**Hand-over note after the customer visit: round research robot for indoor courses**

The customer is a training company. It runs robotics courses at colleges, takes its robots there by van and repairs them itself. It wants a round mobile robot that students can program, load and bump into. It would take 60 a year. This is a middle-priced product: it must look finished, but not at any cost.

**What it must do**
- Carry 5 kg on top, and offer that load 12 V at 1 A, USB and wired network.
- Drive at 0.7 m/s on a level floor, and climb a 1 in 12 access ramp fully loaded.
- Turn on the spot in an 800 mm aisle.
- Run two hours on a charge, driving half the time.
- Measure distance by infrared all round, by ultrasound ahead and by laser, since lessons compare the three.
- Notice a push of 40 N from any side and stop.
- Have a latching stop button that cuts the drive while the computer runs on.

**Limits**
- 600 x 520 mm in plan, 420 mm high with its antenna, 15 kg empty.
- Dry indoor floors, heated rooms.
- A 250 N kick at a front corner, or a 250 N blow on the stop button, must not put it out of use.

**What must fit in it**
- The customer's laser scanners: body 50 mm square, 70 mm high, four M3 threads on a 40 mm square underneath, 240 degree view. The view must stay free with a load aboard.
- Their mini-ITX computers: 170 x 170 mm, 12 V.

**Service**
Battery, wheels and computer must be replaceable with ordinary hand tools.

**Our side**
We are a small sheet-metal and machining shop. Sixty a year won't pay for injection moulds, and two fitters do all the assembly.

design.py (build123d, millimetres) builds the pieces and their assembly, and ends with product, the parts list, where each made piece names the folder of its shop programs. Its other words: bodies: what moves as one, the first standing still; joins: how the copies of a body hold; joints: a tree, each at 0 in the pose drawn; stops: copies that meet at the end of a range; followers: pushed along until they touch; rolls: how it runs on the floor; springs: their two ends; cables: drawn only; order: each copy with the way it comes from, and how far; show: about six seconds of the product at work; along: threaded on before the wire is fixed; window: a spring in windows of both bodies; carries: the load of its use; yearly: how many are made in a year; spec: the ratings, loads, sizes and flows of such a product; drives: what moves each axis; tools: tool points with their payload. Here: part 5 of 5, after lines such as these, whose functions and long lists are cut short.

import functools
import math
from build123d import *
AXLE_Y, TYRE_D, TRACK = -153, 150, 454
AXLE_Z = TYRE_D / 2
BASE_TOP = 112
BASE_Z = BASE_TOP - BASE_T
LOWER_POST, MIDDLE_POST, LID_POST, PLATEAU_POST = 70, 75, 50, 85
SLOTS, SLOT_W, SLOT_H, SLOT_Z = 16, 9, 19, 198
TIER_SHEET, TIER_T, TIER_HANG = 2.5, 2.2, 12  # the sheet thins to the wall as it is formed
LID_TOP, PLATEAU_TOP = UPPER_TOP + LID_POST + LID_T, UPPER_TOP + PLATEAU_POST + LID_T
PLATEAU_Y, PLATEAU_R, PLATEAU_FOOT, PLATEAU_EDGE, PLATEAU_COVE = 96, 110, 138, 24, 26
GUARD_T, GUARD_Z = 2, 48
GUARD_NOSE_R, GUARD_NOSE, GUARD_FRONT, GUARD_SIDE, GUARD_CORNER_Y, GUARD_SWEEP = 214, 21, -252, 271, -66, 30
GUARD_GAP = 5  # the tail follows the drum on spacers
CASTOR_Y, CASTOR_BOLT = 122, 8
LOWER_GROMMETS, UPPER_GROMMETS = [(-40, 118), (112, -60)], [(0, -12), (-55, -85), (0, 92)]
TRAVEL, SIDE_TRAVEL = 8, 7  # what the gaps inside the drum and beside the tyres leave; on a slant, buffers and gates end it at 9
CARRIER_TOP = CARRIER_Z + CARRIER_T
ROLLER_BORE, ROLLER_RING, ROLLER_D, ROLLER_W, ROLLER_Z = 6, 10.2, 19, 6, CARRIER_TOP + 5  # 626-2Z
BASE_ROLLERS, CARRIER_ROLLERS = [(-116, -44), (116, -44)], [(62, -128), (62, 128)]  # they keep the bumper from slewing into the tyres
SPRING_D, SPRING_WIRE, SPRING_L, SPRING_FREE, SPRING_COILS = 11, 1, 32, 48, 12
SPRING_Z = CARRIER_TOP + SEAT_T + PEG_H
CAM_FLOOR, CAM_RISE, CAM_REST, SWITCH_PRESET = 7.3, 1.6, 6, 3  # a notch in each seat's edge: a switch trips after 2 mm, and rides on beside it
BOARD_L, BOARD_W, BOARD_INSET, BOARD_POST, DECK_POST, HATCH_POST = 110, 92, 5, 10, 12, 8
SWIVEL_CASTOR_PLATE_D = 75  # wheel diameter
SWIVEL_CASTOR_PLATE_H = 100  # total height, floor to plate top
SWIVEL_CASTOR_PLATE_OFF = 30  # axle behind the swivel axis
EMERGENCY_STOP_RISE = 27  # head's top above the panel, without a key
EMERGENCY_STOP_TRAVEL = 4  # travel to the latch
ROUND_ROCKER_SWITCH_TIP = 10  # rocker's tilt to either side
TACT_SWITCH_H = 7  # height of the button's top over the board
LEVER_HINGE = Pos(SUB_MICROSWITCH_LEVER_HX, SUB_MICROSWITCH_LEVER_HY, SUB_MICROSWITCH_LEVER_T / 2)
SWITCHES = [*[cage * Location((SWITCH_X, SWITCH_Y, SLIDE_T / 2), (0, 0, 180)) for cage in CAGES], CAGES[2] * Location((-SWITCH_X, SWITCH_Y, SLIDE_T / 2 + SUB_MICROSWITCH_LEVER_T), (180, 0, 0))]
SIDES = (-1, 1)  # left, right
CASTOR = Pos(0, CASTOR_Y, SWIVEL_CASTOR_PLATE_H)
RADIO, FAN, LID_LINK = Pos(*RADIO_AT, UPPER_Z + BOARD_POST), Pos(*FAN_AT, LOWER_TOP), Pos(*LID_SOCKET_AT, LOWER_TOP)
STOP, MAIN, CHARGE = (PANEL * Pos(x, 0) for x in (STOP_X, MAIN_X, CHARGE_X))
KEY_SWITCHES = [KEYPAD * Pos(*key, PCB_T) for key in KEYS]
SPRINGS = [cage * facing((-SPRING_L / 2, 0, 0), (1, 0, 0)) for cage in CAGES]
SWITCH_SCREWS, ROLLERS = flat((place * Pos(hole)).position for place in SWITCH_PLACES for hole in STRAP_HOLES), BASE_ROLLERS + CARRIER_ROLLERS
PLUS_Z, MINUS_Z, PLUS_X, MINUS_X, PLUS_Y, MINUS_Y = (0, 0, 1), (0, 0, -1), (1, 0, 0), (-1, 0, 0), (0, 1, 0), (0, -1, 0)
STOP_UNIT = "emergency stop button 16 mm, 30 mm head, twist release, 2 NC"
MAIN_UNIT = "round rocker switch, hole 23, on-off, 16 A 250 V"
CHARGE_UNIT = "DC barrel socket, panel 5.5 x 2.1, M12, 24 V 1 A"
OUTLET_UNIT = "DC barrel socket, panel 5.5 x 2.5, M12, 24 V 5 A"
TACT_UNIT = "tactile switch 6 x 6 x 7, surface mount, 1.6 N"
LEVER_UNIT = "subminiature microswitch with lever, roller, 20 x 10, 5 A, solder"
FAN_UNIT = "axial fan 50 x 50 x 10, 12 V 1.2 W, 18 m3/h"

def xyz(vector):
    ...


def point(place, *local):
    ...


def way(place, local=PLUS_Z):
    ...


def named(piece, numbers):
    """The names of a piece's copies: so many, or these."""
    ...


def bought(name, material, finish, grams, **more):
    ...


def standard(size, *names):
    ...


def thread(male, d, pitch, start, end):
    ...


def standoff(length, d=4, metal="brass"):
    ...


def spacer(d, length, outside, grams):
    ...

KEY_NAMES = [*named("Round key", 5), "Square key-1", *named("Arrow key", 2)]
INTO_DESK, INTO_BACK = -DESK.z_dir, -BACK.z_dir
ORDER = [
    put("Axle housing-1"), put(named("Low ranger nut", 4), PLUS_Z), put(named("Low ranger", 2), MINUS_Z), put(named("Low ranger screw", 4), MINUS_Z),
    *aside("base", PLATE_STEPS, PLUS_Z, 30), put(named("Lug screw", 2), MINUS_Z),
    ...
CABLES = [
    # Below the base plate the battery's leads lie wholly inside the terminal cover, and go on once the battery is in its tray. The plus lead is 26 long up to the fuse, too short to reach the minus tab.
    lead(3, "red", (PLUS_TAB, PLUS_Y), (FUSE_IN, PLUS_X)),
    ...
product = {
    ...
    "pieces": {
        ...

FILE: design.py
        "Stop button head": bought(STOP_UNIT, "PA6", "red plastic", 6),
        "Stop button nut": bought(STOP_UNIT, "PA6", "grey plastic", 1.5, threads=[thread(False, 16, 1, (0, 0, -5.9), (0, 0, -2))]),
        "Stop button contacts": bought(STOP_UNIT, "PA6", "grey plastic", 5),
        "Main switch": bought(MAIN_UNIT, "PA6", "black plastic", 6),
        "Main switch rocker": bought(MAIN_UNIT, "PC", "black plastic", 2.5),
        "Charging socket": bought(CHARGE_UNIT, "PA6", "black plastic", 2, threads=[thread(True, 12, 1, (0, 0, -14), (0, 0, 0))]),
        "Charging socket contacts": bought(CHARGE_UNIT, "brass", "nickel", 0.4),
        "Charging socket nut": bought(CHARGE_UNIT, "brass", "nickel", 2, threads=[thread(False, 12, 1, (0, 0, -6.3), (0, 0, -2))]),
        "Payload socket": bought(OUTLET_UNIT, "PA6", "black plastic", 2, threads=[thread(True, 12, 1, (0, 0, -14), (0, 0, 0))]),
        "Payload socket contacts": bought(OUTLET_UNIT, "brass", "nickel", 0.5),
        "Payload socket nut": bought(OUTLET_UNIT, "brass", "nickel", 2, threads=[thread(False, 12, 1, (0, 0, -6.3), (0, 0, -2))]),
        "Key switch": bought(TACT_UNIT, "PA6", "black plastic", 0.25),
        "Key switch button": bought(TACT_UNIT, "POM", "grey plastic", 0.06),
        "Bumper switch": bought(LEVER_UNIT, "PBT", "black plastic", 1.3),
        "Bumper switch lever": bought(LEVER_UNIT, "stainless steel 301", "stainless steel", 0.25),
        "Bumper switch terminals": bought(LEVER_UNIT, "brass", "silver-plated", 0.28),
        "Fan frame": bought(FAN_UNIT, "PBT", "black plastic", 14),
        "Fan rotor": bought(FAN_UNIT, "PBT", "dark grey plastic", 9.6),
        "Fan leads": bought(FAN_UNIT, "copper wire in PVC", "red plastic", 0.17),
        "Shaft circlip": bought("shaft circlip DIN 471 8 x 0.8, groove 7.6 x 0.9", "spring steel", "blackened spring steel", 0.24, flexible=True),
        "Bore circlip": bought("bore circlip DIN 472 22 x 1, groove 23 x 1.1", "spring steel", "blackened spring steel", 1),
        "Hub pin": bought("slotted spring pin ISO 8752 3 x 16, heavy duty, 6.32 kN", "spring steel", "oiled spring steel", 0.53, flexible=True),
        "Cable bush": bought("snap-in cable bush for a 20 mm hole, 3 mm panel", "PA6", "black plastic", 0.9, flexible=True),
        "Cable clip": bought("self-adhesive cable clip 22 x 22, nylon", "PA6", "white plastic", 1.2),
        "Deck grommet": bought("rubber grommet for a 20 mm hole, 20 x 15, 2 mm panel", "rubber", "black rubber", 2, flexible=True),
        "Tail spacer": spacer(3, GUARD_GAP, 6, 0.27), "Seat spacer": spacer(4, CARRIER_TOP - BASE_TOP, 8, 0.97), "Castor spacer": spacer(CASTOR_BOLT, BASE_Z - SWIVEL_CASTOR_PLATE_H, 16, 3.5),
        "Long roller spacer": spacer(ROLLER_BORE, ROLLER_Z - BASE_TOP, 10, 1.9), "Short roller spacer": spacer(ROLLER_BORE, ROLLER_Z - CARRIER_TOP, 10, 0.6),
        "Lower post": standoff(LOWER_POST), "Middle post": standoff(MIDDLE_POST, metal="aluminium"), "Lid post": standoff(LID_POST, metal="aluminium"), "Plateau post": standoff(PLATEAU_POST, metal="aluminium"),
        "Hatch standoff": standoff(HATCH_POST, 3), "Tier standoff": standoff(TIER_HANG, 3),
        **standard("BEARING 608", "Bearing outer ring", "Bearing inner ring"), **standard("BEARING 626", "Roller outer ring", "Roller inner ring"),
        **standard("ISO4035 M12x1", "Wheel nut"), **standard("ISO4035 M6", "Roller nut"), **standard("ISO10511 M3", "Cheek nut"), **standard("ISO7040 M8", "Castor nut"),
        **standard("ISO4026 M5x8", "Set screw"),
        **standard("ISO4762 M2x12", "Switch screw"), **standard("ISO4762 M3x12", "Motor screw"), **standard("ISO4762 M3x25", "Scanner screw"),
        **standard("ISO7380 M3x6", "Fuse screw", "Hatch screw", "Board screw", "Deck board screw", "Sonar screw", "Radio screw"),
        **standard("ISO7380 M3x8", "Housing screw", "Low ranger screw", "Ring screw", "Panel screw"), **standard("ISO7380 M3x10", "Bay screw", "Tier screw"), **standard("ISO7380 M3x14", "Tail screw"),
        **standard("ISO7380 M4x8", "Lug screw", "Tray screw", "Terminal cover screw", "Column screw"), **standard("ISO7380 M4x16", "Fan screw"), **standard("ISO7380 M4x20", "Seat screw"), **standard("ISO7380 M4x30", "Long seat screw"),
        **standard("ISO7380 M8x25", "Castor screw"), **standard("ISO10642 M3x10", "Cover screw", "Stay screw", "Cheek screw"), **standard("ISO10642 M4x10", "Lid screw"),
        **standard("TAPPING 2.9x9.5", "Keypad screw"),
        **standard("CLINCH M3", "Arm nut", "Ring nut", "Hatch nut", "Computer nut", "Tier nut", "Sonar nut", "Panel nut", "Bay nut", "Low ranger nut"),
        **standard("CLINCH M4", "Plate nut", "Column nut", "Seat nut", "Fan nut", "Rear post nut", "Post nut"),
        **standard("STANDOFF M3x10", "Plate standoff", "Radio standoff"), **standard("STANDOFF M3x12", "Deck standoff"), **standard("STUD M6x30", "Base stud"), **standard("STUD M6x20", "Carrier stud"),
    },
    "bodies": {
        "chassis": ["Base plate-1"],
        **{body: [*[f"{piece}-{k}" for piece in ("Gearhead shaft", "Coupling disc", "Axle", "Axle sleeve", "Shaft circlip", "Hub", "Hub pin", "Rim", "Tyre", "Tyre foam", "Wheel nut")],
                  *[name for piece in ("Coupling", "Set screw", "Bearing inner ring") for name in named(piece, (k, k + 2))]] for k, body in ((1, "left wheel"), (2, "right wheel"))},
        "castor fork": ["Castor fork-1"],
        "castor wheel": ["Castor wheel-1"],
        "cross slide": ["Cross slide-1", *named("Bumper spring", 3), *named("Switch screw", 8), *[name for piece in ("Bumper switch", "Bumper switch terminals", "Switch strap") for name in named(piece, 4)]],
        "bumper": ["Carrier-1", "Drum-1", "Guard-1", "Left stay-1", "Right stay-1", *named("Arm nut", 8), *named("Spring seat", (1, 2, 4, 5)),
                   *named("Carrier stud", 2), *named("Short roller spacer", 2), *named("Roller inner ring", (3, 4)), *named("Roller nut", (3, 4)),
                   *[name for piece in ("Glide", "Seat nut", "Seat screw", "Stay screw", "Cheek screw", "Cheek nut", "Tail spacer", "Tail screw") for name in named(piece, 4)]],
        **{f"roller {k}": [f"Roller outer ring-{k}"] for k in (1, 2, 3, 4)},
        **{f"lever {k}": [f"Bumper switch lever-{k}"] for k in (1, 2, 3, 4)},
        **{f"key {k}": [key, f"Key switch button-{k}"] for k, key in enumerate(KEY_NAMES, 1)},
        "stop button": ["Stop button head-1"],
        "rocker": ["Main switch rocker-1"],
        "fan rotor": ["Fan rotor-1"],
    },
    # Set screws, wheel nuts and the screws and nuts of drive and bumper take medium thread locker, which the joins leave out
    "joins": [
        *[[name, sheet, "press"] for sheet, pieces in {
            "Axle housing-1": {"Low ranger nut": 4}, "Base plate-1": {"Plate nut": 8, "Column nut": 5, "Seat nut": (5, 6), "Plate standoff": 8, "Base stud": 2}, "Carrier-1": {"Arm nut": 8, "Seat nut": 4, "Carrier stud": 2, "Glide": 4},
            "Chassis wall-1": {"Ring nut": 4}, "Lower deck-1": {"Deck standoff": 8, "Fan nut": 4, "Hatch nut": 4, "Rear post nut": 1}, "Hatch-1": {"Computer nut": 4},
            "Upper deck-1": {"Tier nut": 4, "Radio standoff": 2, "Post nut": 2, "Sonar nut": 2, "Bay nut": 2}, "Rear panel-1": {"Panel nut": 4}, "Battery-1": {"Battery receptacle": 2},
        }.items() for piece, count in pieces.items() for name in named(piece, count)],
        *[[f"Buffer-{k}", f"Lower post-{k}", "press"] for k in (1, 2, 3, 4)],
        *[[f"Bearing inner ring-{n}", f"Axle-{k}", "press"] for k in (1, 2) for n in (k, k + 2)],
        *[[f"{piece}-{k}", f"{seat}-{k}", how] for k in (1, 2) for piece, seat, how in (("Bore circlip", "Bearing block", "snap"), ("Shaft circlip", "Axle", "snap"), ("Hub pin", "Hub", "press"), ("Hub pin", "Axle", "press"))],
        *[[name, "Base plate-1", "snap"] for name in named("Cable bush", 2)],
        *[[f"Deck grommet-{k}", "Lower deck-1" if k <= len(LOWER_GROMMETS) else "Upper deck-1", "snap"] for k in (1, 2, 3, 4, 5)],
        ["Lid socket-1", "Lower deck-1", "snap"], ["Lid plug-1", "Lid socket-1", "snap"],
        ["Main switch-1", "Rear panel-1", "snap"], ["Battery pad-1", "Base plate-1", "glue"], ["Display-1", "Keypad board-1", "solder"],
        *[[name, "Lid-1", "glue"] for name in named("Keypad boss", 4) + named("Cable clip", 2)],
        *[[name, "Keypad board-1", "solder"] for name in named("Key switch", 8)],
        *[[name, "Sonar board-1", "solder"] for name in named("Sonar can", 3)],
        *[[f"Infrared ranger-{k + 1}", f"Ranger board-{k // 4 + 1}", "solder"] for k in range(SLOTS)],
    ],
    "joints": [
        *[{"name": name, "type": "hinge", "on": "chassis", "moves": name, "at": [side * TRACK / 2, AXLE_Y, AXLE_Z], "axis": PLUS_X} for side, name in zip(SIDES, ("left wheel", "right wheel"))],
        {"name": "castor swivel", "type": "hinge", "on": "chassis", "moves": "castor fork", "at": xyz(CASTOR.position), "axis": PLUS_Z},
        {"name": "castor wheel", "type": "hinge", "on": "castor fork", "moves": "castor wheel", "at": [0, CASTOR_Y + SWIVEL_CASTOR_PLATE_OFF, SWIVEL_CASTOR_PLATE_D / 2], "axis": PLUS_X},
        {"name": "bumper side", "type": "slide", "on": "chassis", "moves": "cross slide", "at": [0, 0, SPRING_Z], "axis": PLUS_X, "range": [-SIDE_TRAVEL, SIDE_TRAVEL]},
        {"name": "bumper", "type": "slide", "on": "cross slide", "moves": "bumper", "at": [0, 0, SPRING_Z], "axis": PLUS_Y, "range": [-TRAVEL, TRAVEL]},
        *[{"name": f"roller {k}", "type": "hinge", "on": "chassis" if at in BASE_ROLLERS else "bumper", "moves": f"roller {k}", "at": [*at, ROLLER_Z + ROLLER_W / 2], "axis": PLUS_Z} for k, at in enumerate(ROLLERS, 1)],
        *[{"name": f"lever {k}", "type": "hinge", "on": "cross slide", "moves": f"lever {k}", "at": xyz((place * LEVER_HINGE).position), "axis": xyz(way(place, MINUS_Z)), "range": [0, 10.5 - SWITCH_PRESET]}
          for k, place in enumerate(SWITCHES, 1)],
        *[{"name": f"key {k}", "type": "slide", "on": "chassis", "moves": f"key {k}", "at": xyz(point(place, 0, 0, TACT_SWITCH_H)), "axis": xyz(INTO_DESK), "range": [0, 0.25]} for k, place in enumerate(KEY_SWITCHES, 1)],
        {"name": "stop button", "type": "slide", "on": "chassis", "moves": "stop button", "at": xyz(point(STOP, 0, 0, EMERGENCY_STOP_RISE)), "axis": xyz(INTO_BACK), "range": [0, EMERGENCY_STOP_TRAVEL]},
        {"name": "main switch", "type": "hinge", "on": "chassis", "moves": "rocker", "at": xyz(MAIN.position), "axis": xyz(way(MAIN, MINUS_X)), "range": [0, 2 * ROUND_ROCKER_SWITCH_TIP]},
        {"name": "fan", "type": "hinge", "on": "chassis", "moves": "fan rotor", "at": xyz(FAN.position), "axis": PLUS_Z},
    ],
    "stops": [{"joint": joint, "at": side * travel, "between": ["Cross slide-1", seat]} for joint, travel, seat in (("bumper", TRAVEL, "Spring seat-1"), ("bumper side", SIDE_TRAVEL, "Spring seat-3")) for side in SIDES],
    "followers": [{"joint": f"lever {k}", "between": [f"Bumper switch lever-{k}", f"Spring seat-{seat}"], "toward": -1} for k, seat in enumerate((4, 5, 6, 6), 1)],
    "springs": [{"copy": f"Bumper spring-{k}", "from": ["cross slide", xyz(spring.position)], "to": [body, xyz(point(spring, 0, 0, SPRING_L))], "window": True}
                for k, (spring, body) in enumerate(zip(SPRINGS, ("bumper", "bumper", "chassis")), 1)],
    "rolls": {"along": MINUS_Y, "wheels": [["left wheel", "Tyre-1"], ["right wheel", "Tyre-2"], ["castor wheel", "Castor wheel-1"]]},
    "drives": [{"joint": joint, "by": [f"Gearhead-{k}", f"Gearhead shaft-{k}"], "rated": 1.5, "peak": 3, "speed": 630, "brake": False} for k, joint in ((1, "left wheel"), (2, "right wheel"))],
    "tools": [{"on": "Lid-1", "at": [0, PLATEAU_Y - PLATEAU_R / 2, PLATEAU_TOP], "payload_kg": 5}],
    "carries": [{"on": ["Lid-1"], "newtons": 50}],
    # Rails. Battery, 12.8 V 10 Ah, with its own protection: 15 A fuse, main switch, power board; a 14.6 V 0.7 A charger feeds it through a diode and a resetting 1 A fuse. The robot draws 12.8 A at most.
    # Its leads and the main switch's end in XT30 plugs (15 A). Main switch, stop button and charger reach the lid through one latched plug on the lower deck.
    # Motors, 12 V, 8.4 A at most: a resetting 9 A fuse and a 10 A relay, whose coil the stop button opens.
    # All else, 12 V 4.4 A: a resetting 5 A fuse, a transistor that blocks a reversed battery, and a cut-off. That opens below 10.8 V and stays open, on charge too, until the main switch
    # is turned off and on; the controller has the computer shut down before, at 11.3 V. It feeds the relays' coils, the fan, the payload outlet (1.5 A, fused) and two converters:
    # Computer, 12 V 2.5 A: a converter that takes 9 to 36 V. Sensors, 5 V 3 A: a step-down converter for the sensor bus with the low rangers (0.8 A) and the scanner (0.5 A, 0.8 A at start, a lead of its own).
    # The motor board makes 5 V for itself and the encoders (60 mA). Each motor: a DRV8874 bridge, limited to 4.2 A (3 N m), and a resetting fuse that holds 2 A. The controller reads each
    # bridge's current and fault flag, and allows over 2 A for two seconds. A 0.75 mm2 pair runs from a VH socket (10 A) to the motor's solder tabs; the encoder has a four-core lead (0.14 mm2).
    # Braking: when the stop button, the main switch or the cut-off opens, a relay takes each motor off its bridge and puts 1.5 ohm across it (3 N m at full speed; it stops in 0.15 m).
    # Bumper switches: a pair each, from the closed contact, to the motor board's inputs. Fan: a pair from the power board. Computer: a serial lead to the motor board, which also loads its program.
    # Sensor bus (four cores: 5 V, ground, I2C; sheathed where it flexes under the lid): motor board, four ranger boards, sonar board, keypad board with display.
    # USB from the computer: the scanner's data, the radio, and a port in the bay, beside the network port. The keypad's lead and the antenna's unplug under the lifted lid.
    "cables": CABLES,
    "order": ORDER,
    "show": [
        {"move": {"main switch": 20}, "seconds": 0.4}, {"move": {"key 6": 0.25}, "seconds": 0.2}, {"move": {"key 6": 0}, "seconds": 0.2},
        {"move": {"roll": 500}, "seconds": 2}, {"move": {"bumper": TRAVEL}, "seconds": 0.3}, {"move": {"bumper": 0}, "seconds": 0.3},
        {"move": {"roll": 0, "castor swivel": 180}, "seconds": 2}, {"move": {"bumper side": SIDE_TRAVEL}, "seconds": 0.3}, {"move": {"bumper side": 0}, "seconds": 0.3},
    ],
    "spec": {
        "grams": 13000,
        "volts": 12, "watts": 30, "run_hours": 2,  # driving half the time
        "loads": [{"on": "Guard-1", "newtons": 250, "way": PLUS_Y, "at": [205, GUARD_FRONT - GUARD_T / 2, 85]},  # a kick
                  {"on": "Rear panel-1", "newtons": 250, "way": xyz(INTO_BACK), "at": xyz(STOP.position)}],  # a blow on the stop button
    },
}
